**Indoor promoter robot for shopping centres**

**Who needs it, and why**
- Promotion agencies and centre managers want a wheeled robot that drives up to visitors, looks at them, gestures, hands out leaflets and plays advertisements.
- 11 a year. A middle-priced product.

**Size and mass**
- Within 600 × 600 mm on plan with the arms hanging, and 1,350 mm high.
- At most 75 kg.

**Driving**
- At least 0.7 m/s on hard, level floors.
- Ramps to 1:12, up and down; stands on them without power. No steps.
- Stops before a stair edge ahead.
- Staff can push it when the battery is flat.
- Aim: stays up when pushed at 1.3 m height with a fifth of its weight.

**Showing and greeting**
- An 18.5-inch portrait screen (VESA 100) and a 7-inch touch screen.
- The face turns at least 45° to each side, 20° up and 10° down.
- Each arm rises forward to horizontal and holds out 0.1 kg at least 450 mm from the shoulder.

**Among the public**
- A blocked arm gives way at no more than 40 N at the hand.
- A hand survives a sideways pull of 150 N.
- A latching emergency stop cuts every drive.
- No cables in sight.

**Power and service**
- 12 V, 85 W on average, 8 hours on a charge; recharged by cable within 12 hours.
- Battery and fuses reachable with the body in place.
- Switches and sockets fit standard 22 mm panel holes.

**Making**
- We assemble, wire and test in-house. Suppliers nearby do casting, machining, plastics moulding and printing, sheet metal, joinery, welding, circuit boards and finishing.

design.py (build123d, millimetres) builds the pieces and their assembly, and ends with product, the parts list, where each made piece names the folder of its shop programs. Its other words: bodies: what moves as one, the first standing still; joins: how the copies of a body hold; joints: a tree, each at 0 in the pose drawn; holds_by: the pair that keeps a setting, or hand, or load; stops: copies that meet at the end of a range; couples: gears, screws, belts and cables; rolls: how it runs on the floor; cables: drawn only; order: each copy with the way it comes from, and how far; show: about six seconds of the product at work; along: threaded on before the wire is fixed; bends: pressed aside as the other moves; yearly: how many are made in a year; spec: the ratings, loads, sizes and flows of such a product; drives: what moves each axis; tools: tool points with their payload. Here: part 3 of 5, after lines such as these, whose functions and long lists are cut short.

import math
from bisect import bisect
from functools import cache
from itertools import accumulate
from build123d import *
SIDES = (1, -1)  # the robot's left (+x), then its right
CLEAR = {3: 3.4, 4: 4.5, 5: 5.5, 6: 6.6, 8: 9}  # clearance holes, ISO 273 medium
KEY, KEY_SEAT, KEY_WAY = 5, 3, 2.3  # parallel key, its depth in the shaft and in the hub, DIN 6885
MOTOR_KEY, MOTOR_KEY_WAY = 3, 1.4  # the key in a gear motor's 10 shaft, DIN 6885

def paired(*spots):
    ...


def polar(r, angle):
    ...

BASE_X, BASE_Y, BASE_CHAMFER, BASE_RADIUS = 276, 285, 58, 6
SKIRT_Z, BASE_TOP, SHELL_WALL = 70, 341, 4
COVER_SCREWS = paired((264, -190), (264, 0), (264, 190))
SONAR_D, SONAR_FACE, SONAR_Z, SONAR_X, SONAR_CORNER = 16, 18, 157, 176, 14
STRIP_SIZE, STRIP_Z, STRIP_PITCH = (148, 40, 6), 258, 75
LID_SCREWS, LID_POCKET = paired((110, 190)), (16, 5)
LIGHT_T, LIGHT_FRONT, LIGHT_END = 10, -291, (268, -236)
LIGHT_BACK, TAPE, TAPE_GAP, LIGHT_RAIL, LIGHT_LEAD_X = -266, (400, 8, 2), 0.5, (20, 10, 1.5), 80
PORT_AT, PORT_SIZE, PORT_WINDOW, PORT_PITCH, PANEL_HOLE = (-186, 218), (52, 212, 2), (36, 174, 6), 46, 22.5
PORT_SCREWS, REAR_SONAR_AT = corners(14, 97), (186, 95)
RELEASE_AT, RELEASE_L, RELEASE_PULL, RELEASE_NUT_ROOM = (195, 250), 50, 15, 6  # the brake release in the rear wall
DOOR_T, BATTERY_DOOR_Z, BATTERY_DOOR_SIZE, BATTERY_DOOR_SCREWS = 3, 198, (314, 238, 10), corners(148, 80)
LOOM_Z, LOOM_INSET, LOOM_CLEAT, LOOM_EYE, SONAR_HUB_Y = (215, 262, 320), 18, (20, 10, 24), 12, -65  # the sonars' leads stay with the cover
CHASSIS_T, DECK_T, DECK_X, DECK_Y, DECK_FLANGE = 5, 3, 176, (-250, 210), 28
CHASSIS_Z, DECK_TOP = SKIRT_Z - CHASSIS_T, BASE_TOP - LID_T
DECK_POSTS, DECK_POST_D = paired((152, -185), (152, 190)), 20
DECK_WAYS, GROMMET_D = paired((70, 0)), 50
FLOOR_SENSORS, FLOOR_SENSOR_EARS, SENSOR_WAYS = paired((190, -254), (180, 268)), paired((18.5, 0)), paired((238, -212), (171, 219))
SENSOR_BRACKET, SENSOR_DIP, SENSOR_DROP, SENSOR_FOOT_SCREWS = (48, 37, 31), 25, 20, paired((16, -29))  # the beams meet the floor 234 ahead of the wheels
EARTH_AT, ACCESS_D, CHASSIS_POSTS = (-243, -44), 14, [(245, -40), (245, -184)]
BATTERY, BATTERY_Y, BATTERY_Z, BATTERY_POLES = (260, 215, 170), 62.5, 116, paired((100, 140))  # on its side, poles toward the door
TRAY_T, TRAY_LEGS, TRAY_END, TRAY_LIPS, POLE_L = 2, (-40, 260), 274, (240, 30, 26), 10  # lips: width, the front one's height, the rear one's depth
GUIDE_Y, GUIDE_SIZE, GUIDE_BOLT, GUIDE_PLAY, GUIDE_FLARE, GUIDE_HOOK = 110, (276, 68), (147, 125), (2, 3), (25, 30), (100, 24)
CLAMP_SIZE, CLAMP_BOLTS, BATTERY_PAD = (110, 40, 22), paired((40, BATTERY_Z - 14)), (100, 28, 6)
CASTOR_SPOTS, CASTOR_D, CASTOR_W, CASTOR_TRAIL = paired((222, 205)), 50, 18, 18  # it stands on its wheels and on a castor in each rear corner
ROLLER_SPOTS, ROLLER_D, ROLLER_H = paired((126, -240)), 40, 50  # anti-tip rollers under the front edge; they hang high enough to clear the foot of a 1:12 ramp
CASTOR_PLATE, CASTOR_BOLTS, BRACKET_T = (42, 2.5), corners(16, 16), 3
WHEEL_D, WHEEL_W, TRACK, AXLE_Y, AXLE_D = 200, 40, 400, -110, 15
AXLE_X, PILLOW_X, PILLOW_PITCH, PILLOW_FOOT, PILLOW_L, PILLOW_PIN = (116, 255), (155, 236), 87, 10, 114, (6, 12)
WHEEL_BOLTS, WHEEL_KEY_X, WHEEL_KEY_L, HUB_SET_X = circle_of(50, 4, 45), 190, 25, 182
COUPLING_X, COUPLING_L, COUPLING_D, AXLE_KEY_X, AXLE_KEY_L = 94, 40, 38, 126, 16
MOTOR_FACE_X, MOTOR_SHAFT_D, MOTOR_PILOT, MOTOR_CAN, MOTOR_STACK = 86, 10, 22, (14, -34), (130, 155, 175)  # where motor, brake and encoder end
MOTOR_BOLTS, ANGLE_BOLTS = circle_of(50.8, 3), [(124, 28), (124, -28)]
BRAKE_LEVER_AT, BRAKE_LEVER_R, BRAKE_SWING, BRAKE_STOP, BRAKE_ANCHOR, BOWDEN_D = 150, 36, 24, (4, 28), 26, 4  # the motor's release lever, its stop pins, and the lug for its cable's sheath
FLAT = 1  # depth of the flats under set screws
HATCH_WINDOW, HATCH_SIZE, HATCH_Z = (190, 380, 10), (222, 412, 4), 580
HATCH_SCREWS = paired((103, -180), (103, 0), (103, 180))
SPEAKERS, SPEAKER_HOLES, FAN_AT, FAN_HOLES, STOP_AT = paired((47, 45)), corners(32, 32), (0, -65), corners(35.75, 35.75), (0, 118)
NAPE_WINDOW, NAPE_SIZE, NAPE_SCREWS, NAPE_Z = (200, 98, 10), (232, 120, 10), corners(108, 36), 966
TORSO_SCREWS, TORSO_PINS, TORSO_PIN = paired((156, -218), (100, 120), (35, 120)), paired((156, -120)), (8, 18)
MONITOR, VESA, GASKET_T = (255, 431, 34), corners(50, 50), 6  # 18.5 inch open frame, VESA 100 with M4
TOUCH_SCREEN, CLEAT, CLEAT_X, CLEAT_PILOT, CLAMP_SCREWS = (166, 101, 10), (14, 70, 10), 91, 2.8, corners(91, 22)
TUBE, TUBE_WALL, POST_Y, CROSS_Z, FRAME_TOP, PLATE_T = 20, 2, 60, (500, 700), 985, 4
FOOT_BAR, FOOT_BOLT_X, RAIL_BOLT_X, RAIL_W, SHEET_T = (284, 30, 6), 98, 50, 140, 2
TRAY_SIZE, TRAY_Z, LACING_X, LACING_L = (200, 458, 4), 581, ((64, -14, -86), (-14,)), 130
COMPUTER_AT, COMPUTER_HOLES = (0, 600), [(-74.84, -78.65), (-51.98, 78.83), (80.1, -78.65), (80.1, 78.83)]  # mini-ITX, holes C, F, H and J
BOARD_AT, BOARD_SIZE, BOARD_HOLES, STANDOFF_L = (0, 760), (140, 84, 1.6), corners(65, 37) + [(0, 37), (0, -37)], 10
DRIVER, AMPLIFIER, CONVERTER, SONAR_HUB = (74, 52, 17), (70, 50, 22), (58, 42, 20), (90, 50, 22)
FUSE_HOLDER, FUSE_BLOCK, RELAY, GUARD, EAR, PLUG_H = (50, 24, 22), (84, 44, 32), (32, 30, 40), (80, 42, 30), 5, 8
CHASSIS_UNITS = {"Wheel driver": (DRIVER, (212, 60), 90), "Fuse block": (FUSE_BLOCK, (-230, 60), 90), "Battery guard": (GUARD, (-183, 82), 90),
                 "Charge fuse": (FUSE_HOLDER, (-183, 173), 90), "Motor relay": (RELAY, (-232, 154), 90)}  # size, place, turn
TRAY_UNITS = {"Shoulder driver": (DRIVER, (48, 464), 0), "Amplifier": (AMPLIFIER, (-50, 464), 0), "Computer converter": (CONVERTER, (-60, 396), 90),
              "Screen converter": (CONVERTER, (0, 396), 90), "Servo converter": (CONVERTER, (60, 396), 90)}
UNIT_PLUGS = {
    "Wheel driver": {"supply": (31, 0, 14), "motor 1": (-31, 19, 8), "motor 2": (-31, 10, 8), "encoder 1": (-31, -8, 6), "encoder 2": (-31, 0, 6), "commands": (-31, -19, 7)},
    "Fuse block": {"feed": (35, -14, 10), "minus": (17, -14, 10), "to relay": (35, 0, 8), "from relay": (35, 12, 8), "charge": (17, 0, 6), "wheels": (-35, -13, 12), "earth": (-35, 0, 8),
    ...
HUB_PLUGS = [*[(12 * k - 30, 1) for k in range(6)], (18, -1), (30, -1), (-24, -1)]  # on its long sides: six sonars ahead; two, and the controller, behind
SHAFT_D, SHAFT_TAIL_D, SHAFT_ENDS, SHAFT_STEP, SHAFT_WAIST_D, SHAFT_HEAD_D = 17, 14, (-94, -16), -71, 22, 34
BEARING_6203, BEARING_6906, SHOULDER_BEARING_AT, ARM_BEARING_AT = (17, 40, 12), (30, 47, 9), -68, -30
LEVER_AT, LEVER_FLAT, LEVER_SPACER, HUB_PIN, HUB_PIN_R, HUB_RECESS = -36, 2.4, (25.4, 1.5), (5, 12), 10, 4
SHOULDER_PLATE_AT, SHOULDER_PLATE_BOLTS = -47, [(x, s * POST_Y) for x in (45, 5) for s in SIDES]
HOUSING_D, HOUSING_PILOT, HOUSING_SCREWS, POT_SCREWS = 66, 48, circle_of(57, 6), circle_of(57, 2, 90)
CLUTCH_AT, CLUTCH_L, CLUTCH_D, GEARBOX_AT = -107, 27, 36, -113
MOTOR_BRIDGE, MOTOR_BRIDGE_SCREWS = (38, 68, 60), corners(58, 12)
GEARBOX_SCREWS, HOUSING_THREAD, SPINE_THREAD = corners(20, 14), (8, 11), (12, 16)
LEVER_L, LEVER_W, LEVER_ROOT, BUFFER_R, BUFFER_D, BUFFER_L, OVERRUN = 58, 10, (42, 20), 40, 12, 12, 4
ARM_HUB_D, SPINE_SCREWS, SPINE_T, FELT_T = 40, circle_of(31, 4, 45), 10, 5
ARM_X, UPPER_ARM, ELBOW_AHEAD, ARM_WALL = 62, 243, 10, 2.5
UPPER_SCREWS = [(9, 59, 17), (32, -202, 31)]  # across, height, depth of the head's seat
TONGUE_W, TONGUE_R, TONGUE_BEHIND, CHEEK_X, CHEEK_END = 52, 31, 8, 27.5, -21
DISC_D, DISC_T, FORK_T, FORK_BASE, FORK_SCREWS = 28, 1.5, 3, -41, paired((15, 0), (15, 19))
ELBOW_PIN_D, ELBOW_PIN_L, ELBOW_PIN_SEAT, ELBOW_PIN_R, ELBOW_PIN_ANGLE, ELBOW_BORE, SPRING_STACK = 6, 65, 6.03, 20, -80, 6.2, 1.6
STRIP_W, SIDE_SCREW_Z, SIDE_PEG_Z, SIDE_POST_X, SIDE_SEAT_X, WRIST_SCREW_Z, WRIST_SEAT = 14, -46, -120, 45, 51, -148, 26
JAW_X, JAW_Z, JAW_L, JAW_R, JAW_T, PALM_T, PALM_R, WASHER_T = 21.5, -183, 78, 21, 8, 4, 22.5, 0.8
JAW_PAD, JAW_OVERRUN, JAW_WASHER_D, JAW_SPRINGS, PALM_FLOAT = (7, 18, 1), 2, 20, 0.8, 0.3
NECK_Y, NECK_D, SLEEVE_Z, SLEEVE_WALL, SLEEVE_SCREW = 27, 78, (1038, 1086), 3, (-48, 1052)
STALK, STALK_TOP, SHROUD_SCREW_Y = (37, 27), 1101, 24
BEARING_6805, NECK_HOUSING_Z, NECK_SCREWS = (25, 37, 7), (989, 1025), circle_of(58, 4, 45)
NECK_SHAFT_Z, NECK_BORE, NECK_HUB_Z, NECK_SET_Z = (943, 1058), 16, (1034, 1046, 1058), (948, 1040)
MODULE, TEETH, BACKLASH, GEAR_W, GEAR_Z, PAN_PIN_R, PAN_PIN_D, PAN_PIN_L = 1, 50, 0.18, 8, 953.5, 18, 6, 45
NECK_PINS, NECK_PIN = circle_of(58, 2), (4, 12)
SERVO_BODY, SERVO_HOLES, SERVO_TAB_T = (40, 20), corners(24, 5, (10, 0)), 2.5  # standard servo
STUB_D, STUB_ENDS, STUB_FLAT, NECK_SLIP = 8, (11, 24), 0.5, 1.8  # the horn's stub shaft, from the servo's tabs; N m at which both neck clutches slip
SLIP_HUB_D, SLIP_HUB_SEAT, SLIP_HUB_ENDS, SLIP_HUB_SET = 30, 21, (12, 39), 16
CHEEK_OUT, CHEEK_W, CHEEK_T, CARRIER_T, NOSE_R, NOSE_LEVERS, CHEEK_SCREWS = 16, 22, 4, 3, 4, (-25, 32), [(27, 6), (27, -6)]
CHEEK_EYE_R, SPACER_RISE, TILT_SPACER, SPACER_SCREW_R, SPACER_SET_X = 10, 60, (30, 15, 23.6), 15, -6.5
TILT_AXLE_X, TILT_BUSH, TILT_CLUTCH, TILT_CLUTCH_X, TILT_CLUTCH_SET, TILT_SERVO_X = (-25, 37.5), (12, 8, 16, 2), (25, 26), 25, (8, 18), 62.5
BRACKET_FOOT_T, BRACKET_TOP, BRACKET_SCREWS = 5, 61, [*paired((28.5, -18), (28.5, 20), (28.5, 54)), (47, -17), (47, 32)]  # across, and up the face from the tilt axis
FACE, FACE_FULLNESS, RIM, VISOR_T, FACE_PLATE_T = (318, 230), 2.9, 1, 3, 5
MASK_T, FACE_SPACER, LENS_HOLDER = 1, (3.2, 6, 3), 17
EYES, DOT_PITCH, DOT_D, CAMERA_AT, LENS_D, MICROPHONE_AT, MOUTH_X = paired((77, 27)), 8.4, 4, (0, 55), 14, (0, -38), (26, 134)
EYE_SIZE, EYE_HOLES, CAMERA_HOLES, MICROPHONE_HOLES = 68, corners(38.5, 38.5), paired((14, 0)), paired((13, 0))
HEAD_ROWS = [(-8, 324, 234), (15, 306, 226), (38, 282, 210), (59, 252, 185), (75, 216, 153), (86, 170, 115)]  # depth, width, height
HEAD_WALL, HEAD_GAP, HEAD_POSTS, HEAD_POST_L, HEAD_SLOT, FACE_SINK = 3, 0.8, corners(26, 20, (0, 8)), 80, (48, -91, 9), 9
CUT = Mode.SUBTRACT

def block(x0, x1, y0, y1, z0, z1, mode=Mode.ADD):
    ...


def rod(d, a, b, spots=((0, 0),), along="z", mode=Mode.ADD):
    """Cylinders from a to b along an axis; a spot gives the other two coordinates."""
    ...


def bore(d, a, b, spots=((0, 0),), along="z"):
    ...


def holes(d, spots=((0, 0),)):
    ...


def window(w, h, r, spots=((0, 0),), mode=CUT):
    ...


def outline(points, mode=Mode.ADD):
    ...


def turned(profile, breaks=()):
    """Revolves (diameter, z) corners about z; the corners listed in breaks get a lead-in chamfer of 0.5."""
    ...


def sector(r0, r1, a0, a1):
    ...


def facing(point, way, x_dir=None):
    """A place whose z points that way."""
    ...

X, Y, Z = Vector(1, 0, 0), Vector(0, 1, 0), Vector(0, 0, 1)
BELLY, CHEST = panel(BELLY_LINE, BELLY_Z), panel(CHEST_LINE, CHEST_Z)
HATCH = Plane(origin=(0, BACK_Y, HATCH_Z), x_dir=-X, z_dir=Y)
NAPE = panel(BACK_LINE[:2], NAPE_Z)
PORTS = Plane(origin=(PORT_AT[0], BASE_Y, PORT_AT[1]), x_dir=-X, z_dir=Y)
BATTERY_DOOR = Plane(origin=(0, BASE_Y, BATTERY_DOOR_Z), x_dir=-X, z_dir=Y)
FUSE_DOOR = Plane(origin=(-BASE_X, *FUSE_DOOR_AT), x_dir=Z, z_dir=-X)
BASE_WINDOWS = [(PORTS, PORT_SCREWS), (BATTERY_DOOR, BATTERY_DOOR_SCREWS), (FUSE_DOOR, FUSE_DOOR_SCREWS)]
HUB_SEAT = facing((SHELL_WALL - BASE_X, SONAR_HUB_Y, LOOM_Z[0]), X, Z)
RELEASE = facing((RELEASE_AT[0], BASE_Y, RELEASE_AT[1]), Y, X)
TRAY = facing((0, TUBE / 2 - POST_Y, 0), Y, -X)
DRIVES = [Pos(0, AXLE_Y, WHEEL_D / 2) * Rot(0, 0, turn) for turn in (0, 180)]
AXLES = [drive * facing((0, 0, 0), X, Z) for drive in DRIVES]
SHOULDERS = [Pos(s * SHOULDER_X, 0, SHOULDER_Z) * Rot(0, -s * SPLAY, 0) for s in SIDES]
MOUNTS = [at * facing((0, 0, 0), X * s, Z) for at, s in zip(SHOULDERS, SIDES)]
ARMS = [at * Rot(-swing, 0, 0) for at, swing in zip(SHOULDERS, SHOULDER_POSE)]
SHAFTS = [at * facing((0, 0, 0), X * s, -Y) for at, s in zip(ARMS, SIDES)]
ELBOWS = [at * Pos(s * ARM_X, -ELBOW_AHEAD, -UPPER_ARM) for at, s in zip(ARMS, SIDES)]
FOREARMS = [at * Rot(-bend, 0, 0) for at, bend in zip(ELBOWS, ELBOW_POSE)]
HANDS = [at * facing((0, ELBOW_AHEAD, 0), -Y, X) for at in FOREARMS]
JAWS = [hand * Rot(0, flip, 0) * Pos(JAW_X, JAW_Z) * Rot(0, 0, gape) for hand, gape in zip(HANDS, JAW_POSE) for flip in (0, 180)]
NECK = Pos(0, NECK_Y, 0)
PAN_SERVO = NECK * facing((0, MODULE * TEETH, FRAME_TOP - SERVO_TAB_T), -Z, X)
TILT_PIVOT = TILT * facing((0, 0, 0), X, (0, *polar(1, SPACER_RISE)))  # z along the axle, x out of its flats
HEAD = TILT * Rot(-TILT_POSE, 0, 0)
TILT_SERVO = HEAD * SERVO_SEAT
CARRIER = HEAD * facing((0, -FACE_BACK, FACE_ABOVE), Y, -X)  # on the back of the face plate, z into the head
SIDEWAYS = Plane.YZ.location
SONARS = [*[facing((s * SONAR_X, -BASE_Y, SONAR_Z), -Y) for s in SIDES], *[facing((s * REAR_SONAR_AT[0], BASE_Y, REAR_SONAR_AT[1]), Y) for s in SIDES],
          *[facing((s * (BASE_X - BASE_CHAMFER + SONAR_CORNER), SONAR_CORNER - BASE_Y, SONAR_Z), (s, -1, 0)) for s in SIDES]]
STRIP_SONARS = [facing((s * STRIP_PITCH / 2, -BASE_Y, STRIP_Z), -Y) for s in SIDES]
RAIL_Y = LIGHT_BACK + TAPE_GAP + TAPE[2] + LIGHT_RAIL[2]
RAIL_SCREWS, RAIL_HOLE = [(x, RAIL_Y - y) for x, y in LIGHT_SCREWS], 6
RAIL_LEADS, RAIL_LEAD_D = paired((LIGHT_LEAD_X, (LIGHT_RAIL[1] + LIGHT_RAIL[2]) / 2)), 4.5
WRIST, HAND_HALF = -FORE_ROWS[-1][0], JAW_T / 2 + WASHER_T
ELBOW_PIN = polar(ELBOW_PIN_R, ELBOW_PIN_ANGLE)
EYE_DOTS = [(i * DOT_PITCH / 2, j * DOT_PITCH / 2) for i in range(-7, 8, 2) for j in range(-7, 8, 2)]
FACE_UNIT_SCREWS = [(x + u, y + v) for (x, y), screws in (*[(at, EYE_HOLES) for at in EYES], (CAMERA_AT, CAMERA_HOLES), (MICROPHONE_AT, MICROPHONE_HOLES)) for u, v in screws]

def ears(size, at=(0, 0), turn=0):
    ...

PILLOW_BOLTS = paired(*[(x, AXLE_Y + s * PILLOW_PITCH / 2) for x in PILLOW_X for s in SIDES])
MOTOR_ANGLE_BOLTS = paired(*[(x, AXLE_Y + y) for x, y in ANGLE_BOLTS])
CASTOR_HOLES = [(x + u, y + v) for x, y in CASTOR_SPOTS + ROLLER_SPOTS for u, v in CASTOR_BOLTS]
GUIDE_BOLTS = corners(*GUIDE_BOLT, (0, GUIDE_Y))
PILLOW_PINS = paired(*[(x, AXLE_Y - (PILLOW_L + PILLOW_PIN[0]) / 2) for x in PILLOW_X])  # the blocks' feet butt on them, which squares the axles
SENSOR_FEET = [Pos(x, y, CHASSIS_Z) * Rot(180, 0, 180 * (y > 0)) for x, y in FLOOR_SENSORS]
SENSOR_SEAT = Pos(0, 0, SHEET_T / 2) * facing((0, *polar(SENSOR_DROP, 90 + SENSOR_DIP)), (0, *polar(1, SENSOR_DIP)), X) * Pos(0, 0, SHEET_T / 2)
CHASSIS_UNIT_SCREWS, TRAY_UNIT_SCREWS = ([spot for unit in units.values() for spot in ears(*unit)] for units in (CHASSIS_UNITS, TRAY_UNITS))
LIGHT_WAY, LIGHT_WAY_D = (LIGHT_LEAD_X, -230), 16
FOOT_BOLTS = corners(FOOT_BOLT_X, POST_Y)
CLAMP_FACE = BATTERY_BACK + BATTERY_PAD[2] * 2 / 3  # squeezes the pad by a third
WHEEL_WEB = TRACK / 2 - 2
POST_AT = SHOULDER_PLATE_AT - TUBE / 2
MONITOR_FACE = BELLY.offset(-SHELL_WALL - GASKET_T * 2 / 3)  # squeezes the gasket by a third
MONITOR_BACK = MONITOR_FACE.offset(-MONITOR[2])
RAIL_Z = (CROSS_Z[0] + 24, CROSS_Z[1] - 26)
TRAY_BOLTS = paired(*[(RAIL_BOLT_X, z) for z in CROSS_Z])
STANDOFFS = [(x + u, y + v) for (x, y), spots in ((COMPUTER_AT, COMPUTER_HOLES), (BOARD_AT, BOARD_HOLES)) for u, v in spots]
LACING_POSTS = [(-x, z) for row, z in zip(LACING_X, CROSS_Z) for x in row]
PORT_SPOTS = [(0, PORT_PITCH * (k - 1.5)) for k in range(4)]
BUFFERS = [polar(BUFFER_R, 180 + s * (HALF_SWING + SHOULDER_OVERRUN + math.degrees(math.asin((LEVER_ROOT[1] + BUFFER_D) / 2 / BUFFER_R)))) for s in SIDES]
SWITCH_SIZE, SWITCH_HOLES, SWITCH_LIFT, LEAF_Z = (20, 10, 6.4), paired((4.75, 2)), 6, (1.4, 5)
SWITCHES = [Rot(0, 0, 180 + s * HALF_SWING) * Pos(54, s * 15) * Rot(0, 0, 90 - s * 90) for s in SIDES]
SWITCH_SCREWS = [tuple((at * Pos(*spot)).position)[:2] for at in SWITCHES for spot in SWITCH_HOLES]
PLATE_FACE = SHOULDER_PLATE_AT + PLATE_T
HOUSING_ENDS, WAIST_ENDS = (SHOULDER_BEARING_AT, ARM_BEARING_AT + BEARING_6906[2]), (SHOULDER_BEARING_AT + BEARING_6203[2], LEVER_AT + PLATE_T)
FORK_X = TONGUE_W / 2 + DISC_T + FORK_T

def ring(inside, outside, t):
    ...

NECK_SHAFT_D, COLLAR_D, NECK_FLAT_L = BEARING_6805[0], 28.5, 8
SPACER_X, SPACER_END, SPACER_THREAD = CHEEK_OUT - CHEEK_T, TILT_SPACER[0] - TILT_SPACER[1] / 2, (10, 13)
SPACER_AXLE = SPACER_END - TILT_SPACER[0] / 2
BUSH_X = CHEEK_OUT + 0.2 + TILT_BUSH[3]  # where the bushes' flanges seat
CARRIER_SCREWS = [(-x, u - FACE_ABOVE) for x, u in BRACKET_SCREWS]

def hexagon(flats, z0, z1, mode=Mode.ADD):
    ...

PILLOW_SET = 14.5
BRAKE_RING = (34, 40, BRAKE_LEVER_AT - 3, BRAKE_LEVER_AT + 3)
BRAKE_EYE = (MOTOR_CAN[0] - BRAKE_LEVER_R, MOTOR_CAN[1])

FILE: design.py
def make_wheel_motor():
    (can, brake, encoder), (core, rim, low, high), (y, z) = MOTOR_STACK, BRAKE_RING, BRAKE_EYE
    anchor, (pin_d, pin_r) = Vector(y, z + BRAKE_ANCHOR), BRAKE_STOP
    beside = math.degrees(math.asin((high - low + pin_d) / 2 / pin_r))
    stops = (180 - BRAKE_SWING - beside, 180 + beside)
    with BuildPart() as p:
        with BuildSketch():
            window(64, 72, 16, [(4, 0)], Mode.ADD)
        extrude(amount=-46)
        turned([(0, 0), (MOTOR_PILOT, 0), (MOTOR_PILOT, BRACKET_T), (0, BRACKET_T)], (2,))
        for d, a, b in ((60, 34, can), (rim, can, low), (core - 0.1, low, high), (rim, high, brake), (36, brake, encoder)):
            rod(d, a, b, [MOTOR_CAN], "x")
        with BuildSketch(Plane.YZ.offset(low - 2)):  # the shelf that carries the lever's stops and the cable's lug
            SlotCenterPoint((anchor + Vector(*MOTOR_CAN)) / 2, anchor, 12)
            add(Pos(*MOTOR_CAN) * sector(core / 2, pin_r + pin_d, stops[0], stops[1] + beside))
        extrude(amount=-3)
        rod(pin_d, low - 2, high, [(MOTOR_CAN[0] + u, MOTOR_CAN[1] + v) for angle in stops for u, v in [polar(pin_r, angle)]], "x")
        block(low - 2, high + 1, y - 4, y + 4, anchor.Y - 2, anchor.Y + 2)
        bore(BOWDEN_D + 0.4, anchor.Y - 2, anchor.Y + 2, [(BRAKE_LEVER_AT, y)])
        bore(6, -12, 0, MOTOR_BOLTS)
        bore(MOTOR_SHAFT_D + 0.1, -30, BRACKET_T)
    return p.part


def make_brake_lever():
    """It turns about the brake and lifts the armature against its springs."""
    (core, rim, low, high), (y, z) = BRAKE_RING, BRAKE_EYE
    with BuildPart() as p:
        rod(rim, low + 0.05, high - 0.05, [MOTOR_CAN], "x")
        block(low + 0.05, high - 0.05, y - 4, MOTOR_CAN[0], z - 3, z + 3)
        bore(core, low, high, [MOTOR_CAN], "x")
    return p.part


def make_brake_release():
    """Its nut is outside, so that it stays with the chassis when the cover is lifted."""
    with BuildPart() as p:
        turned([(12.1, -RELEASE_L), (22, -RELEASE_L), (22, -SHELL_WALL - 3), (32, -SHELL_WALL - 3), (32, -SHELL_WALL), (22, -SHELL_WALL), (22, RELEASE_NUT_ROOM), (8.1, RELEASE_NUT_ROOM),
                (8.1, 8 + RELEASE_PULL - RELEASE_L), (12.1, 8 + RELEASE_PULL - RELEASE_L)], (6,))
        block(-5, 5, -19, -10, 5 - RELEASE_L, 25 - RELEASE_L)  # switch
    return p.part


def make_release_knob():
    seat = RELEASE_NUT_ROOM
    with BuildPart() as p:
        turned([(0, -RELEASE_L), (12, -RELEASE_L), (12, 8 - RELEASE_L), (8, 8 - RELEASE_L), (8, seat), (11, seat), (11, seat + 9), (21, seat + 9), (21, seat + 16), (0, seat + 16)], (7, 8))
    return p.part


MOTOR_KEY_TOP = MOTOR_SHAFT_D / 2 + MOTOR_KEY_WAY - 0.2


def keyed_shaft(inside, length):
    """A gear motor's output shaft, with the key that it comes with."""
    with BuildPart() as p:
        turned([(0, -inside), (MOTOR_SHAFT_D, -inside), (MOTOR_SHAFT_D, length), (0, length)], (2,))
        block(0, MOTOR_KEY_TOP, -MOTOR_KEY / 2, MOTOR_KEY / 2, 5, length - 1)
    return p.part


def castor_flange():
    """Castors and rollers hang from z = 0, the underside of the chassis."""
    side, t = CASTOR_PLATE
    with BuildSketch() as plate:
        RectangleRounded(side, side, 5)
        holes(CLEAR[5], CASTOR_BOLTS)
    extrude(plate.sketch, amount=-t)


def castor_legs(top, axle):
    half = CASTOR_W / 2 + 0.2
    with BuildSketch(Plane.YZ) as leg:
        outline([(-9, top), (9 + axle[0] / 3, top), (axle[0] + 7, axle[1]), (axle[0] - 7, axle[1])])
        with Locations(axle):
            Circle(7)
    extrude(leg.sketch, amount=half + 2, both=True)
    block(-half, half, -CASTOR_D, CASTOR_D, -CHASSIS_Z, top - 2.5, CUT)
    rod(6, -half, half, [axle], "x")


CASTOR_AXLE, ROLLER_AXLE, CASTOR_RACE = (CASTOR_TRAIL, CASTOR_D / 2 - CHASSIS_Z), (0, ROLLER_D / 2 - ROLLER_H), (34, -10)


def make_castor_plate():
    d, under = CASTOR_RACE
    with BuildPart() as p:
        castor_flange()
        rod(d, under, 0)
        bore(16.1, under, -2)
    return p.part


def make_castor_fork():
    d, top = CASTOR_RACE
    with BuildPart() as p:
        castor_legs(top, CASTOR_AXLE)
        rod(d, top - 2.5, top)
        rod(16, top, -2.1)
    return p.part


def make_roller_fork():
    with BuildPart() as p:
        castor_legs(0, ROLLER_AXLE)
        castor_flange()
    return p.part


def castor_wheel(d):
    with BuildPart() as p:
        rod(d, -CASTOR_W / 2, CASTOR_W / 2, along="x")
        fillet(p.edges().filter_by(GeomType.CIRCLE), 4)
        bore(6.1, -CASTOR_W, CASTOR_W, along="x")
    return p.part


def make_battery():
    lid, middle = BATTERY[1] / 2, BATTERY[2] / 2
    with BuildPart() as p:
        Box(*BATTERY, align=(Align.CENTER, Align.CENTER, Align.MIN))
        fillet(p.edges(), 6)
        rod(16, 0, lid + POLE_L, BATTERY_POLES, "y")
        bore(6, lid + POLE_L - 12, lid + POLE_L, BATTERY_POLES, "y")
        with BuildSketch(Plane.XY.offset(middle)):  # the carrying handle on its lid
            window(140, 76, 20, [(0, lid)], Mode.ADD)
            window(120, 56, 10, [(0, lid)])
        extrude(amount=10, both=True)
    return p.part


LUG_T, LUG_END, FUSE_STUD = 2, 28, (36, 26)


def pole_tab(length):
    with BuildSketch() as tab:
        SlotCenterPoint((length / 2, 0), (length, 0), 18)
        holes(CLEAR[6])
    extrude(tab.sketch, amount=LUG_T)


def make_main_fuse():
    """It is bolted straight onto the plus pole, so that no lead is unfused."""
    at, height = FUSE_STUD
    with BuildPart() as p:
        pole_tab(at)
        with BuildSketch(Plane.XY.offset(height)):
            window(2 * (at - 13), 26, 4, [(at, 0)], Mode.ADD)
        extrude(amount=-height - 6)
    return p.part


def make_pole_lug():
    with BuildPart() as p:
        pole_tab(8)
        rod(9, 13, LUG_END, [(0, 5)], "x")
    return p.part


def make_pole_cap():
    with BuildPart() as p:
        turned([(20, -8), (24, -8), (24, 11), (0, 11), (0, 9), (9.6, 9), (9.6, 3), (20, 3)], (2,))
        block(0, 20, -9.5, 9.5, -8, 3, CUT)
    return p.part


EAR_T = 3


def unit_case(size, height, nut_room=0):
    with BuildSketch() as case:
        RectangleRounded(size[0] - 2 * nut_room, size[1], 3)
    extrude(case.sketch, amount=height)
    with BuildSketch() as lugs:
        RectangleRounded(size[0] + 4 * EAR, 14, 4)
        holes(CLEAR[4], ears(size))
    extrude(lugs.sketch, amount=EAR_T)


def keyed_plug(at, width):
    """A plug in its socket; one corner is cut off as its key."""
    with BuildSketch() as shell:
        Rectangle(8, width)
        chamfer(shell.vertices().sort_by_distance((4, width / 2, 0))[0], 1.5)
    extrude(at * shell.sketch, amount=PLUG_H)


UNITS = {**CHASSIS_UNITS, **TRAY_UNITS}


def boxed_unit(name, fins=False):  # drawn with its plugs in
    length, width, height = size = UNITS[name][0]
    with BuildPart() as p:
        unit_case(size, height - PLUG_H)
        for u, v, across in UNIT_PLUGS[name].values():
            keyed_plug(Pos(u, v, height - PLUG_H), across)
        if fins:
            with Locations((0, 0, height - PLUG_H / 2)), GridLocations(1, 6, 1, int(width // 6) - 1):
                Box(length - 30, 3, PLUG_H)
    return p.part


HUB_SOCKETS = [facing((u, side * SONAR_HUB[1] / 2, LOOM_INSET - SHELL_WALL), Y * side, X) for u, side in HUB_PLUGS]


def make_sonar_hub():  # drawn with its plugs in
    with BuildPart() as p:
        unit_case(SONAR_HUB, SONAR_HUB[2], nut_room=4)
        for at in HUB_SOCKETS:
            keyed_plug(at, 10 if at is HUB_SOCKETS[-1] else 6)
    return p.part


def make_floor_sensor():
    with BuildPart() as p:
        with BuildSketch():
            RectangleRounded(27, 13, 2)
        extrude(amount=7, both=True)
        with BuildSketch():
            SlotOverall(45, 8)
            holes(CLEAR[3], FLOOR_SENSOR_EARS)
        extrude(amount=1.5)
    return p.part


def make_sonar():  # its spring clips are drawn as rings
    with BuildPart() as p:
        shank = SONAR_D - 0.2
        barbs = [corner for z in (-SHELL_WALL - STRIP_SIZE[2], -SHELL_WALL) for corner in ((shank, z - 1.8), (SONAR_D + 0.6, z - 0.2), (shank, z - 0.2))]  # for two thicknesses of panel
        turned([(SONAR_FACE, 1), (0, 1), (0, -18), (shank, -18), *barbs, (shank, 0), (SONAR_FACE, 0)], (0, 3))
    return p.part


def slab(w, h, t):
    with BuildPart() as p:
        block(-w / 2, w / 2, -h / 2, h / 2, -t, 0)
    return p.part


BELLY_GLASS, CHEST_GLASS = (231, 405, 2), (154, 86, 2)


def make_belly_screen():
    with BuildPart() as p:
        add(slab(*MONITOR[:2], 13))
        add(slab(170, 220, MONITOR[2]))
        add(slab(*BELLY_GLASS), mode=CUT)
        bore(4, -MONITOR[2], 8 - MONITOR[2], VESA)
    return p.part


def make_chest_screen():
    with BuildPart() as p:
        add(slab(*TOUCH_SCREEN))
        add(slab(100, 30, TOUCH_SCREEN[2] + 8))
        add(slab(*CHEST_GLASS), mode=CUT)
        with BuildSketch(Plane.XY.offset(-CLEAT[2])):  # its mounting ears
            RectangleRounded(2 * CLEAT_X + CLEAT[0], CLEAT[1] - 10, 4)
            holes(4.2, CLAMP_SCREWS)
        extrude(amount=-SHEET_T)
    return p.part


def make_computer():
    with BuildPart() as p:
        block(-85, 85, -85, 85, 0, 1.6)
        block(-40, 30, -25, 45, 0, 30)  # heat sink
        with Locations((-5, 10, 30)), GridLocations(8, 1, 8, 1):
            Box(4, 70, 44, mode=CUT)
        block(-85, -60, -68, 68, 0, 32)  # sockets
        block(50, 56, -35, 40, 0, 32)  # memory
        block(66, 78, -50, 2, 0, 16)  # supply plug
        block(-30, 40, -72, -50, 0, 6)  # disk and Wi-Fi
        bore(4, 0, 2, COMPUTER_HOLES)
    return p.part


def make_controller_board():  # drawn bare
    with BuildPart() as p:
        with BuildSketch():
            Rectangle(*BOARD_SIZE[:2])
            holes(3.2, BOARD_HOLES)
        extrude(amount=BOARD_SIZE[2])
    return p.part


def panel_unit(head_d, head_h, depth, mouth=0):
    """A switch or socket for a 22 mm panel hole."""
    with BuildPart() as p:
        turned([(0, -depth), (20, -depth), (20, -12), (22, -12), (22, 0), (28, 0), (28, 3), (0, 3)])
        if mouth:
            bore(mouth, -9, 3)
        else:
            rod(14, 3, head_h)
            rod(head_d, max(head_h - 9, 3), head_h)
            fillet(p.edges().group_by(Axis.Z)[-1], 1.5)
    return p.part


def make_panel_nut():
    with BuildPart() as p:
        hexagon(27, 0, 4)
        bore(22, 0, 4)
    return p.part


def make_speaker():
    with BuildPart() as p:
        with BuildSketch():
            RectangleRounded(78, 78, 7)
            holes(CLEAR[4], SPEAKER_HOLES)
        extrude(amount=3)
        turned([(0, 3), (74, 3), (44, 22), (52, 22), (52, 38), (0, 38)])
        Cone(35, 12, 14, align=(Align.CENTER, Align.CENTER, Align.MIN), mode=CUT)
    return p.part


def make_fan():  # its rotor is drawn fixed in the frame
    with BuildPart() as p:
        with BuildSketch():
            RectangleRounded(80, 80, 4)
            holes(CLEAR[4], FAN_HOLES)
            holes(76)
        extrude(amount=25)
        rod(32, 2, 23)
        with Locations((0, 0, 12.5)), PolarLocations(26, 7):
            Box(25, 16, 1.2, rotation=(40, 0, 0))
    return p.part


def make_shoulder_motor():
    with BuildPart() as p:
        with BuildSketch():
            RectangleRounded(58, 40, 5)
        extrude(amount=-32)
        rod(36, -29, -92, [(0, -18.5)], "x")
        bore(4, -8, 0, GEARBOX_SCREWS)
        bore(MOTOR_SHAFT_D + 0.1, -24, 0)
    return p.part


POT_AT, POT_T = SHAFT_STEP - 7.5, 7


def make_potentiometer():
    with BuildPart() as p:
        rod(38, 0, POT_T)
        with BuildSketch(Plane.XY.offset(POT_T - 2)):
            SlotOverall(66, 9, rotation=90)
        extrude(amount=2)
        rod(8, POT_T, HOUSING_ENDS[0] - POT_AT, POT_SCREWS)
        bore(CLEAR[3], 0, 12, POT_SCREWS)
        bore(20.2, 0, POT_T)
    return p.part


def make_potentiometer_rotor():
    with BuildPart() as p:
        add(ring(SHAFT_TAIL_D, 20, POT_T))
        block(SHAFT_TAIL_D / 2 - FLAT, 8, -5, 5, 0, POT_T)
    return p.part


def make_limit_switch():
    with BuildPart() as p:
        Box(*SWITCH_SIZE, align=(Align.CENTER, Align.CENTER, Align.MIN))
        bore(2.4, 0, SWITCH_SIZE[2], SWITCH_HOLES)
        block(-6, -4.5, -7.1, -5, *LEAF_Z)  # plunger
        block(-9, -8.7, -5, 3, *LEAF_Z, CUT)
    return p.part


def make_switch_leaf():
    with BuildPart() as p:
        with BuildSketch(Plane.XY.offset(LEAF_Z[0])):
            outline([(-9, 3), (-9, -5.3), (-1.5, -10.8), (1.5, -10.8), (4, -9), (3.7, -8.8), (1.4, -10.5), (-1.4, -10.5), (-8.7, -5.15), (-8.7, 3)])
        extrude(amount=LEAF_Z[1] - LEAF_Z[0])
    return p.part


def make_servo():
    with BuildPart() as p:
        block(-10, SERVO_BODY[0] - 10, -10, 10, -29.5, 8)
        block(-17, 37, -9, 9, -SERVO_TAB_T, 0)
        rod(13, 8, 10.5)
        bore(3.6, -SERVO_TAB_T, 0, SERVO_HOLES)
        bore(6.1, 0, 11)
    return p.part


def make_servo_horn():
    with BuildPart() as p:
        turned([(0, 0), (6, 0), (6, STUB_ENDS[0]), (STUB_D - 0.02, STUB_ENDS[0]), (STUB_D - 0.02, STUB_ENDS[1]), (0, STUB_ENDS[1])], (4,))
        block(STUB_D / 2 - STUB_FLAT, STUB_D, -STUB_D, STUB_D, STUB_ENDS[0] + 2, STUB_ENDS[1], CUT)
    return p.part


SERVO_GEAR_AT, SLIP_THREAD = FRAME_TOP - SERVO_TAB_T - GEAR_Z - GEAR_W, 20


def make_slip_hub():  # drawn with its lining and its bush
    (a, b), behind = SLIP_HUB_ENDS, SERVO_GEAR_AT + GEAR_W - 2
    with BuildPart() as p:
        turned([(STUB_D, a), (SLIP_HUB_D, a), (SLIP_HUB_D, SERVO_GEAR_AT), (SLIP_HUB_SEAT, SERVO_GEAR_AT), (SLIP_HUB_SEAT, behind), (SLIP_THREAD, behind), (SLIP_THREAD, b), (STUB_D, b)], (0, 1, 6))
        bore(4, 0, SLIP_HUB_D, [(0, SLIP_HUB_SET)], "x")
    return p.part


def make_slip_hub_nut():  # drawn with its disc spring and lining
    with BuildPart() as p:
        rod(SLIP_HUB_D, 0, 3)
        hexagon(24, 3, 8)
        bore(SLIP_THREAD, 0, 8)
    return p.part


def make_tilt_clutch():  # its hubs and linings are drawn as one piece
    d, length = TILT_CLUTCH
    with BuildPart() as p:
        turned([(STUB_D, 0), (d, 0), (d, length), (STUB_D, length)], (0, 1, 2, 3))
        bore(4, 0, d, [(0, z) for z in TILT_CLUTCH_SET], "x")
    return p.part


def make_tilt_bush():
    d, length, flange, t = TILT_BUSH
    with BuildPart() as p:
        turned([(STUB_D, -t), (flange, -t), (flange, 0), (d, 0), (d, length - t), (STUB_D, length - t)], (0, 4, 5))
    return p.part


def face_unit(w, h, screws):
    """A small bought board, on spacers behind the head carrier."""
    with BuildSketch() as board:
        RectangleRounded(w, h, 2)
        holes(CLEAR[3], screws)
    extrude(board.sketch, amount=1.6)
    block(-6, 6, -4, 4, 1.6, 7)  # socket


FACE_UNIT_Z = CARRIER_T + FACE_SPACER[2]
FACE_STACK = FACE_UNIT_Z + FACE_PLATE_T


def make_eye():
    with BuildPart() as p:
        face_unit(84, 84, EYE_HOLES)
        add(slab(EYE_SIZE, EYE_SIZE, FACE_STACK))
        add(make_eye_dots(), mode=CUT)
    return p.part


def make_eye_dots():
    """The module's 64 dots, flush with its face."""
    half = EYE_SIZE / 2 - 2
    with BuildPart() as p:
        block(-half, half, -half, half, 1 - FACE_STACK, 2 - FACE_STACK)
        rod(DOT_D, -FACE_STACK, 1 - FACE_STACK, EYE_DOTS)
    return p.part


def make_camera():
    with BuildPart() as p:
        face_unit(36, 26, CAMERA_HOLES)
        add(slab(LENS_HOLDER, LENS_HOLDER, 5))
        rod(LENS_D, -FACE_STACK - MASK_T / 2, 0)
        bore(7, -FACE_STACK - MASK_T, 1 - FACE_STACK)
    return p.part


def make_microphone():
    with BuildPart() as p:
        face_unit(34, 14, MICROPHONE_HOLES)
        rod(9, -FACE_STACK, 0)
    return p.part


# ---------------------------------------------------------------- Where every copy lies; of pairs, the left ones come first


def above(spots, z, frames=(Pos(),)):
    return [frame * Pos(x, y, z) for frame in frames for x, y in spots]


def below(spots, z, frames=(Pos(),)):
    return [at * Rot(180, 0, 0) for at in above(spots, z, frames)]


def along(stations, frames):
    return [frame * Pos(0, 0, z) for frame in frames for z in stations]


def radial(r, stations, frames):
    return [at * facing((r, 0, 0), X) for at in along(stations, frames)]


def unit_place(name):
    _, spot, turn = UNITS[name]
    return (TRAY * Pos(*spot, TRAY_SIZE[2]) if name in TRAY_UNITS else Pos(*spot, SKIRT_Z)) * Rot(0, 0, turn)


def arm_screw(k, x, z, seat, way=-1):
    return ARMS[k] * facing((SIDES[k] * x, way * seat, z), Y * way)


CASTORS, ROLLERS, BATTERY_AT = above(CASTOR_SPOTS, CHASSIS_Z), above(ROLLER_SPOTS, CHASSIS_Z), Pos(0, BATTERY_Y, BATTERY_Z)
BOARD, CHEST_INSIDE, FACE_FRONT = TRAY * Pos(*BOARD_AT, STANDOFF_L), CHEST.offset(-SHELL_WALL).location, CARRIER * Rot(0, 180, 0)
PORT_UNITS, HATCH_UNITS = above(PORT_SPOTS, PORT_SIZE[2], [PORTS.location]), below([*SPEAKERS, FAN_AT], 0, [HATCH.location])
LIMIT_SWITCHES = [at * switch for at in along([PLATE_FACE + SWITCH_LIFT], MOUNTS) for switch in SWITCHES]
ELBOW_AXES, JAW_PIVOTS = [at * SIDEWAYS for at in ELBOWS], paired((JAW_X, JAW_Z))
NECK_BEARINGS = along([NECK_HOUSING_Z[1] - BEARING_6805[2], NECK_HOUSING_Z[0]], [NECK])
HORNS = [PAN_SERVO * Rot(0, 0, -90), TILT_PIVOT * facing((0, 0, TILT_SERVO_X), -Z, X)]
SLEEVE_SIDES = [NECK * Rot(0, 0, SLEEVE_SCREW[0] + turn) for turn in (0, 180)]
HUB_TOP = [NECK * Pos(0, 0, NECK_HUB_Z[2]) * Rot(0, 0, turn) for turn in (0, 180)]
TILT_CLUTCH_AT, ON_FLAT = along([TILT_CLUTCH_X], [TILT_PIVOT]), STUB_D / 2 - STUB_FLAT
POLES = [BATTERY_AT * facing((x, BATTERY[1] / 2 + POLE_L, z), Y, tab) for (x, z), tab in zip(BATTERY_POLES, (-X, -Z))]  # minus, plus
SENSOR_SEATS, RAIL_AT = [at * SENSOR_SEAT for at in SENSOR_FEET], Pos(0, RAIL_Y, CHASSIS_Z - LIGHT_T - LIGHT_RAIL[2]) * Rot(0, 0, 180)

PLACES = {
    # Chassis
    "Chassis plate": [Pos(0, 0, CHASSIS_Z)],
    "Light plate": [Pos(0, 0, CHASSIS_Z - LIGHT_T)],
    "Light rail": [RAIL_AT],
    "Light plate screw": below(RAIL_SCREWS, 0, [RAIL_AT]),
    "LED tape": [RAIL_AT * facing((0, LIGHT_RAIL[2] + TAPE[2], RAIL_LEADS[0][1]), Y, X)],
    "Sensor bracket": SENSOR_FEET,
    "Sensor bracket screw": above(SENSOR_FOOT_SCREWS, SHEET_T, SENSOR_FEET),
    "Floor sensor": SENSOR_SEATS,
    "Floor sensor screw": above(FLOOR_SENSOR_EARS, 1.5, SENSOR_SEATS),
    "Sensor grommet": above(SENSOR_WAYS, SKIRT_Z),
    "Castor plate": CASTORS,
    "Castor fork": CASTORS,
    "Castor wheel": [at * Pos(0, *CASTOR_AXLE) for at in CASTORS],
    "Roller fork": ROLLERS,
    "Anti-tip roller": [at * Pos(0, *ROLLER_AXLE) for at in ROLLERS],
    "Castor bolt": below(CASTOR_HOLES, CHASSIS_Z - CASTOR_PLATE[1]),
    "Castor nut": above(CASTOR_HOLES, SKIRT_Z),
    "Bracket bolt": above(MOTOR_ANGLE_BOLTS, SKIRT_Z + BRACKET_T),
    "Bracket nut": below(MOTOR_ANGLE_BOLTS, CHASSIS_Z),
    # Wheel drives
    "Axle": AXLES,
    "Wheel key": above([(AXLE_D / 2 - KEY_SEAT, 0)], WHEEL_KEY_X, AXLES),
    "Axle key": above([(AXLE_D / 2 - KEY_SEAT, 0)], AXLE_KEY_X, AXLES),
    "Wheel hub": AXLES,
    "Hub set screw": radial(AXLE_D / 2 - KEY_SEAT + KEY + 8, [HUB_SET_X], AXLES),
    "Drive wheel": along([TRACK / 2], AXLES),
    "Wheel screw": above(WHEEL_BOLTS, WHEEL_WEB + 4, AXLES),
    "Pillow block": along(PILLOW_X, AXLES),
    "Pillow bearing inner ring": along(PILLOW_X, AXLES),
    "Pillow set screw": radial(AXLE_D / 2 - 0.01 + 8, [x + PILLOW_SET for x in PILLOW_X], AXLES),
    "Pillow bolt": above(PILLOW_BOLTS, SKIRT_Z + PILLOW_FOOT),
    "Pillow nut": below(PILLOW_BOLTS, CHASSIS_Z),
    "Pillow pin": above(PILLOW_PINS, CHASSIS_Z),
    "Coupling": along([COUPLING_X], AXLES),
    "Motor set screw": radial(MOTOR_KEY_TOP + 12, [COUPLING_X + 6], AXLES),
    "Axle set screw": radial(AXLE_D / 2 - KEY_SEAT + KEY + 8, [COUPLING_X + COUPLING_L - 6], AXLES),
    "Motor angle": along([SKIRT_Z - WHEEL_D / 2], DRIVES),
    "Wheel motor": along([MOTOR_FACE_X], AXLES),
    "Wheel motor shaft": along([MOTOR_FACE_X], AXLES),
    "Brake lever": along([MOTOR_FACE_X], AXLES),
    "Wheel motor screw": above(MOTOR_BOLTS, MOTOR_FACE_X + BRACKET_T, AXLES),
    # Supply
    "Battery tray": [Pos(0, 0, SKIRT_Z)],
    "Tray clinch nut": [facing((x, TRAY_END - TRAY_T, z), -Y) for x, z in CLAMP_BOLTS],
    "Battery": [BATTERY_AT],
    "Battery guide": [Pos(0, GUIDE_Y, SKIRT_Z + TRAY_T) * Rot(0, 0, turn) for turn in (0, 180)],
    "Battery clamp": [Pos(0, 0, BATTERY_Z)],
    "Battery pad": [facing((0, CLAMP_FACE, BATTERY_Z + CLAMP_SIZE[1] - 2 - BATTERY_PAD[1] / 2), -Y, X)],
    "Clamp screw": [facing((x, TRAY_END + TRAY_T, z), Y) for x, z in CLAMP_BOLTS],
    "Pole lug": POLES[:1],
    "Main fuse": POLES[1:],
    "Pole screw": along([LUG_T], POLES),
    "Pole cap": POLES,
    "Guide bolt": above(GUIDE_BOLTS, SKIRT_Z + 2 * TRAY_T),
    "Guide nut": below(GUIDE_BOLTS, CHASSIS_Z),
    "Wheel driver": [unit_place("Wheel driver")],
    "Fuse block": [unit_place("Fuse block")],
    "Battery guard": [unit_place("Battery guard")],
    "Charge fuse": [unit_place("Charge fuse")],
    "Motor relay": [unit_place("Motor relay")],

    "Chassis unit screw": above(CHASSIS_UNIT_SCREWS, SKIRT_Z + EAR_T),
    "Earth tag": above([EARTH_AT], SKIRT_Z),
    "Earth screw": above([EARTH_AT], SKIRT_Z + 1),
    # Deck and frame
    "Deck post": above(DECK_POSTS, SKIRT_Z),
    "Post screw": below(DECK_POSTS, CHASSIS_Z),
    "Deck": [Pos(0, 0, DECK_TOP - DECK_T)],
    "Deck screw": above(DECK_POSTS, DECK_TOP),
    "Deck clinch nut": below(LID_SCREWS, DECK_TOP - DECK_T),
    "Grommet": above(DECK_WAYS, DECK_TOP),
    "Light grommet": above([LIGHT_WAY], SKIRT_Z),
    "Foot bar": above([(0, s * POST_Y) for s in SIDES], DECK_TOP + FOOT_BAR[2] / 2),
    "Foot bolt": above(FOOT_BOLTS, DECK_TOP + FOOT_BAR[2]),
    "Deck rivet nut": above(FOOT_BOLTS, DECK_TOP),
    "Frame post": [at * Pos(s * POST_AT, j * POST_Y) * Rot(0, 0, 90 - 90 * s) for j in SIDES for at, s in zip(SHOULDERS, SIDES)],
    "Lower cross tube": [Pos(0, -POST_Y, CROSS_Z[0])],
    "Upper cross tube": [Pos(0, -POST_Y, CROSS_Z[1])],
    "Top plate": along([FRAME_TOP], [NECK]),
    # Screens and electronics
    "Lower screen rail": [Pos(0, 0, RAIL_Z[0])],
    "Upper screen rail": [Pos(0, 0, RAIL_Z[1])],
    "Rail clinch nut": below(TRAY_BOLTS, -TUBE - SHEET_T, [TRAY]),
    "Belly screen": [MONITOR_FACE.location],
    "Belly screen face": [MONITOR_FACE.location],
    "Monitor screw": below(VESA, -SHEET_T, [MONITOR_BACK.location]),
    "Screen gasket": [MONITOR_FACE.location],
    "Electronics tray": [TRAY],
    "Tray screw": above(TRAY_BOLTS, TRAY_SIZE[2], [TRAY]),
    "Tube spacer": above(TRAY_BOLTS, TUBE_WALL - TUBE, [TRAY]),
    "Lacing post": above(LACING_POSTS, TRAY_SIZE[2], [TRAY]) + above(CHASSIS_POSTS, SKIRT_Z),
    "Standoff": above(STANDOFFS, 0, [TRAY]),
    "Computer": above([COMPUTER_AT], STANDOFF_L, [TRAY]),
    "Controller board": [BOARD],
    "Board screw": above(STANDOFFS, STANDOFF_L + BOARD_SIZE[2], [TRAY]),
    "Shoulder driver": [unit_place("Shoulder driver")],
    "Amplifier": [unit_place("Amplifier")],
    "Computer converter": [unit_place("Computer converter")],
    "Screen converter": [unit_place("Screen converter")],
    "Servo converter": [unit_place("Servo converter")],
    "Tray unit screw": above(TRAY_UNIT_SCREWS, TRAY_SIZE[2] + EAR_T, [TRAY]),
    # Base cover
    "Base cover": [Pos()],
    "Skirt rivet nut": below(COVER_SCREWS, SKIRT_Z),
    "Cover screw": below(COVER_SCREWS, CHASSIS_Z),
    "Base lid": [Pos(0, 0, DECK_TOP)],
    "Lid seal": [Pos(0, 0, DECK_TOP)],
    "Lid screw": above(LID_SCREWS, BASE_TOP),
    "Sensor strip": [facing((0, -BASE_Y, STRIP_Z), -Y, X)],
    "Ultrasonic sensor": SONARS + along([STRIP_SIZE[2]], STRIP_SONARS),
    "Sonar hub": [HUB_SEAT],
    "Sonar hub screw": below(ears(SONAR_HUB), -SHELL_WALL, [HUB_SEAT]),
    "Sonar hub nut": above(ears(SONAR_HUB), EAR_T, [HUB_SEAT]),
    "Loom cleat": [*[facing((SHELL_WALL - BASE_X, y, z), X, Z) for y, z in zip((-190, 110), LOOM_Z)], *[facing((s * 110, SHELL_WALL - BASE_Y, LOOM_Z[0]), Y, Z) for s in SIDES],
                   *[facing((s * 130, BASE_Y - SHELL_WALL, LOOM_Z[2]), -Y, Z) for s in SIDES]],
    "Port panel": [PORTS.location],
    "Battery door": [BATTERY_DOOR.location],
    "Fuse door": [FUSE_DOOR.location],
    "Door rivet nut": [at for plane, screws in BASE_WINDOWS for at in above(screws, 0, [plane.location])],
    "Door screw": [at for plane, screws in BASE_WINDOWS[1:] for at in above(screws, DOOR_T, [plane.location])],
    "Port screw": above(PORT_SCREWS, PORT_SIZE[2], [PORTS.location]),
    "Isolator switch": [PORT_UNITS[1]],
    "Charge socket": [PORT_UNITS[0]],
    "Power button": [PORT_UNITS[2]],
    "USB socket": [PORT_UNITS[3]],
    "Brake release": [RELEASE],
    "Release knob": [RELEASE],
    "Panel nut": below(PORT_SPOTS, 0, [PORTS.location]) + below([STOP_AT], 0, [HATCH.location]) + [RELEASE],
    # Torso shell
    "Torso shell": [Pos()],
    "Torso screw": below(TORSO_SCREWS, DECK_TOP - DECK_T),
    "Torso rivet nut": below(TORSO_SCREWS + TORSO_PINS, BASE_TOP),
    "Torso pin": below(TORSO_PINS, BASE_TOP),
    "Screen cleat": above(paired((CLEAT_X, 0)), -CLEAT[2], [CHEST_INSIDE]),
    "Chest screen": [CHEST_INSIDE],
    "Chest screen face": [CHEST_INSIDE],
    "Chest screen screw": below(CLAMP_SCREWS, -CLEAT[2] - SHEET_T, [CHEST_INSIDE]),
    "Hatch rivet nut": above(HATCH_SCREWS, 0, [HATCH.location]) + above(NAPE_SCREWS, 0, [NAPE.location]),
    "Shoulder door": [NAPE.location],
    "Rear hatch": [HATCH.location],
    "Hatch screw": above(HATCH_SCREWS, HATCH_SIZE[2], [HATCH.location]) + above(NAPE_SCREWS, DOOR_T, [NAPE.location]),
    "Stop button": above([STOP_AT], HATCH_SIZE[2], [HATCH.location]),
    "Speaker": HATCH_UNITS[:2],
    "Fan": HATCH_UNITS[2:],
    "Speaker screw": below(SPEAKER_HOLES, -HATCH_SIZE[2], HATCH_UNITS[:2]),
    "Fan screw": below(FAN_HOLES, -HATCH_SIZE[2], HATCH_UNITS[2:]),
    "Hatch nut": above(SPEAKER_HOLES, 3, HATCH_UNITS[:2]) + above(FAN_HOLES, 25, HATCH_UNITS[2:]),
    # Shoulder drives
    "Shoulder plate": along([SHOULDER_PLATE_AT], MOUNTS),
    "Shoulder bolt": above(SHOULDER_PLATE_BOLTS, PLATE_FACE, MOUNTS),
    "Post rivet nut": above(SHOULDER_PLATE_BOLTS, SHOULDER_PLATE_AT, MOUNTS),
    "Shoulder housing": MOUNTS,
    "Housing screw": below(HOUSING_SCREWS, SHOULDER_PLATE_AT, MOUNTS),
    "Shoulder bearing outer ring": along([SHOULDER_BEARING_AT], MOUNTS),
    "Shoulder bearing inner ring": along([SHOULDER_BEARING_AT], SHAFTS),
    "Arm bearing outer ring": along([ARM_BEARING_AT], MOUNTS),
    "Arm bearing inner ring": along([ARM_BEARING_AT], SHAFTS),
    "Shoulder shaft": SHAFTS,
    "Circlip": along([HOUSING_ENDS[0] - 1.05], SHAFTS),
    "Hub pin": above([(-HUB_PIN_R, 0)], SHAFT_ENDS[1] - HUB_PIN[1] / 2, SHAFTS),
    "Lever spacer": along(WAIST_ENDS[:1], SHAFTS),
    "Stop lever": [at * facing((s * (LEVER_AT + PLATE_T / 2) - PLATE_T / 2, 0, 0), X, -Y) for at, s in zip(ARMS, SIDES)],
    "Stop post": above(BUFFERS, PLATE_FACE, MOUNTS),
    "Buffer": above(BUFFERS, PLATE_FACE, MOUNTS),
    "Stop bolt": above(BUFFERS, PLATE_FACE + BUFFER_L, MOUNTS),
    "Stop nut": below(BUFFERS, SHOULDER_PLATE_AT, MOUNTS),
    "Limit switch": LIMIT_SWITCHES,
    "Switch leaf": LIMIT_SWITCHES,
    "Switch spacer": above(SWITCH_SCREWS, PLATE_FACE, MOUNTS),
    "Switch screw": above(SWITCH_SCREWS, PLATE_FACE + SWITCH_LIFT + SWITCH_SIZE[2], MOUNTS),
    "Potentiometer": along([POT_AT], MOUNTS),
    "Potentiometer rotor": along([POT_AT], SHAFTS),
    "Potentiometer spacer": above(POT_SCREWS, HOUSING_ENDS[0], MOUNTS),
    "Potentiometer screw": below(POT_SCREWS, POT_AT + POT_T - 2, MOUNTS),
    "Slip clutch": along([CLUTCH_AT], SHAFTS),
    "Gearbox set screw": radial(MOTOR_KEY_TOP + 12, [CLUTCH_AT + 6], SHAFTS),
    "Shaft set screw": radial(SHAFT_TAIL_D / 2 - FLAT + 12, [CLUTCH_AT + CLUTCH_L - 6], SHAFTS),
    "Motor bridge": [at * Rot(0, 180, 0) for at in along([SHOULDER_PLATE_AT], MOUNTS)],
    "Bridge screw": below(MOTOR_BRIDGE_SCREWS, SHOULDER_PLATE_AT - BRACKET_T, MOUNTS),
    "Shoulder motor": along([GEARBOX_AT], MOUNTS),
    "Shoulder motor shaft": along([GEARBOX_AT], SHAFTS),
    "Gearbox screw": above(GEARBOX_SCREWS, GEARBOX_AT + BRACKET_T, MOUNTS),
    # Upper arms
    "Arm hub": SHAFTS,
    "Felt ring": SHAFTS,
    "Arm spine": along([-SPINE_T / 2], ELBOW_AXES),
    "Spine screw": above(SPINE_SCREWS, ARM_X + SPINE_T / 2, SHAFTS),
    "Hub bolt": along([ARM_X + SPINE_T / 2], SHAFTS),
    "Elbow tongue": ELBOWS,
    "Elbow pin": above([ELBOW_PIN], -ELBOW_PIN_L / 2, ELBOW_AXES),
    "Left arm front": [ARMS[0]],
    "Left arm back": [ARMS[0]],
    "Right arm front": [ARMS[1]],
    "Right arm back": [ARMS[1]],
    "Arm top screw": [arm_screw(k, *UPPER_SCREWS[0]) for k in (0, 1)],
    "Arm front screw": [arm_screw(k, *UPPER_SCREWS[1]) for k in (0, 1)],
    "Arm back screw": [arm_screw(k, 2 * ARM_X - UPPER_SCREWS[1][0], *UPPER_SCREWS[1][1:], 1) for k in (0, 1)],
    # Forearms and hands
    "Elbow fork": along([FORK_BASE], FOREARMS),
    "Friction disc": along([TONGUE_W / 2, -TONGUE_W / 2 - DISC_T], ELBOW_AXES),
    "Elbow bolt": below([(0, 0)], -FORK_X, ELBOW_AXES),
    "Elbow disc springs": along([FORK_X], ELBOW_AXES),
    "Elbow nut": along([FORK_X + SPRING_STACK], ELBOW_AXES),
    "Centre strip": FOREARMS,
    "Fork screw": above(FORK_SCREWS, FORK_BASE + FORK_T, FOREARMS),
    "Forearm shell A": FOREARMS,
    "Forearm shell B": FOREARMS,
    "Forearm screw": [at * facing((s * SIDE_SEAT_X, ELBOW_AHEAD, SIDE_SCREW_Z), X * s) for at in FOREARMS for s in SIDES],
    "Palm plate": along([HAND_HALF, -HAND_HALF - PALM_T], HANDS),
    "Wrist screw": above([(0, WRIST_SCREW_Z)], WRIST_SEAT, HANDS),
    "Jaw": along([-JAW_T / 2], JAWS),
    "Jaw pad": [at * facing((JAW_PAD[2] - JAW_X, 3 + JAW_PAD[1] / 2 - JAW_L, 0), -X, Z) for at in JAWS],
    "Jaw front washer": above(JAW_PIVOTS, JAW_T / 2, HANDS),
    "Jaw back washer": below(JAW_PIVOTS, -JAW_T / 2, HANDS),
    "Jaw screw": above(JAW_PIVOTS, HAND_HALF + PALM_T, HANDS),
    "Jaw nut washer": below(JAW_PIVOTS, -HAND_HALF - PALM_T, HANDS),
    "Jaw disc springs": below(JAW_PIVOTS, -HAND_HALF - PALM_T - WASHER_T, HANDS),
    "Jaw nut": below(JAW_PIVOTS, -HAND_HALF - PALM_T - WASHER_T - JAW_SPRINGS, HANDS),
    # Neck
    "Neck housing": [NECK],
    "Neck housing screw": below(NECK_SCREWS, FRAME_TOP, [NECK]),
    "Neck pin": above(NECK_PINS, FRAME_TOP, [NECK]),
    "Neck collar": [NECK],
    "Neck bearing outer ring": NECK_BEARINGS,
    "Neck bearing inner ring": NECK_BEARINGS,
    "Neck shaft": [NECK],
    "Neck gear": [NECK],
    "Pan stop pin": above([(0, -PAN_PIN_R)], NECK_SHAFT_Z[0], [NECK]),
    "Neck set screw": radial(NECK_SHAFT_D / 2 - FLAT + 8, NECK_SET_Z, [NECK]),
    "Neck servo": [PAN_SERVO, TILT_SERVO],
    "Servo horn": HORNS,
    "Servo screw": above(SERVO_HOLES, 0, [PAN_SERVO]),
    "Slip hub": HORNS[:1],
    "Servo gear": along([SERVO_GEAR_AT], HORNS[:1]),
    "Slip hub nut": along([SERVO_GEAR_AT + GEAR_W], HORNS[:1]),
    "Slip hub set screw": radial(ON_FLAT + 10, [SLIP_HUB_SET], HORNS[:1]),
    "Neck hub": [NECK],
    "Neck sleeve": [SLEEVE_SIDES[0] * Pos(0, 0, SLEEVE_Z[0])],
    "Sleeve screw": radial(NECK_D / 2, [SLEEVE_SCREW[1]], SLEEVE_SIDES),
    "Neck shroud": HUB_TOP,
    "Shroud screw": above([(0, SHROUD_SCREW_Y)], SLEEVE_Z[1] - 6 - NECK_HUB_Z[2], HUB_TOP),
    "Servo cheek": HUB_TOP[:1],
    "Pivot cheek": HUB_TOP[1:],
    "Cheek screw": above(CHEEK_SCREWS, CHEEK_T, HUB_TOP),
    "Tilt spacer": above([(SPACER_AXLE, 0)], SPACER_X, [TILT_PIVOT]),
    "Spacer screw": above([(SPACER_SCREW_R, 0)], CHEEK_OUT, [TILT_PIVOT]),
    "Tilt axle": [TILT_PIVOT],
    "Tilt set screw": radial(ON_FLAT + 16, [SPACER_SET_X], [TILT_PIVOT]),
    "Tilt clutch": TILT_CLUTCH_AT,
    "Tilt clutch set screw": radial(ON_FLAT + 8, TILT_CLUTCH_SET, TILT_CLUTCH_AT),
    # Head
    "Head carrier": [CARRIER],
    "Head bracket": [HEAD],
    "Head bracket screw": above(CARRIER_SCREWS, CARRIER_T + BRACKET_FOOT_T, [CARRIER]),
    "Tilt bush": [HEAD * facing((s * BUSH_X, 0, 0), X * s) for s in SIDES],
    "Tilt servo screw": below(SERVO_HOLES, -SERVO_TAB_T, [TILT_SERVO]),
    "Eye module": above(EYES, FACE_UNIT_Z, [CARRIER]),
    "Eye LED dots": above(EYES, FACE_UNIT_Z, [CARRIER]),
    "Camera": above([CAMERA_AT], FACE_UNIT_Z, [CARRIER]),
    "Microphone": above([MICROPHONE_AT], FACE_UNIT_Z, [CARRIER]),
    "Face unit spacer": above(FACE_UNIT_SCREWS, CARRIER_T, [CARRIER]),
    "Face unit screw": above(FACE_UNIT_SCREWS, FACE_UNIT_Z + 1.6, [CARRIER]),
    "Face plate": [FACE_FRONT],
    "Face screw": above(HEAD_POSTS, FACE_PLATE_T, [FACE_FRONT]),
    "Visor mask": along([FACE_PLATE_T], [FACE_FRONT]),
    "Visor": along([FACE_PLATE_T + MASK_T], [FACE_FRONT]),
    "Head post": above(HEAD_POSTS, CARRIER_T, [CARRIER]),
    "Head shell": [CARRIER],
    "Head screw": above(HEAD_POSTS, HEAD_ROWS[-1][0], [CARRIER]),
}
FASTENERS = {
    "Light plate screw": "ISO7380 M5x16 with nylon patch",
    "Sensor bracket screw": "ISO7380 M4x8 with thread lock",
    "Floor sensor screw": "ISO7380 M3x8 with nylon patch",
    "Castor bolt": "ISO4762 M5x16",
    "Castor nut": "ISO10511 M5",
    "Bracket bolt": "ISO4762 M6x16",
    "Bracket nut": "ISO10511 M6",
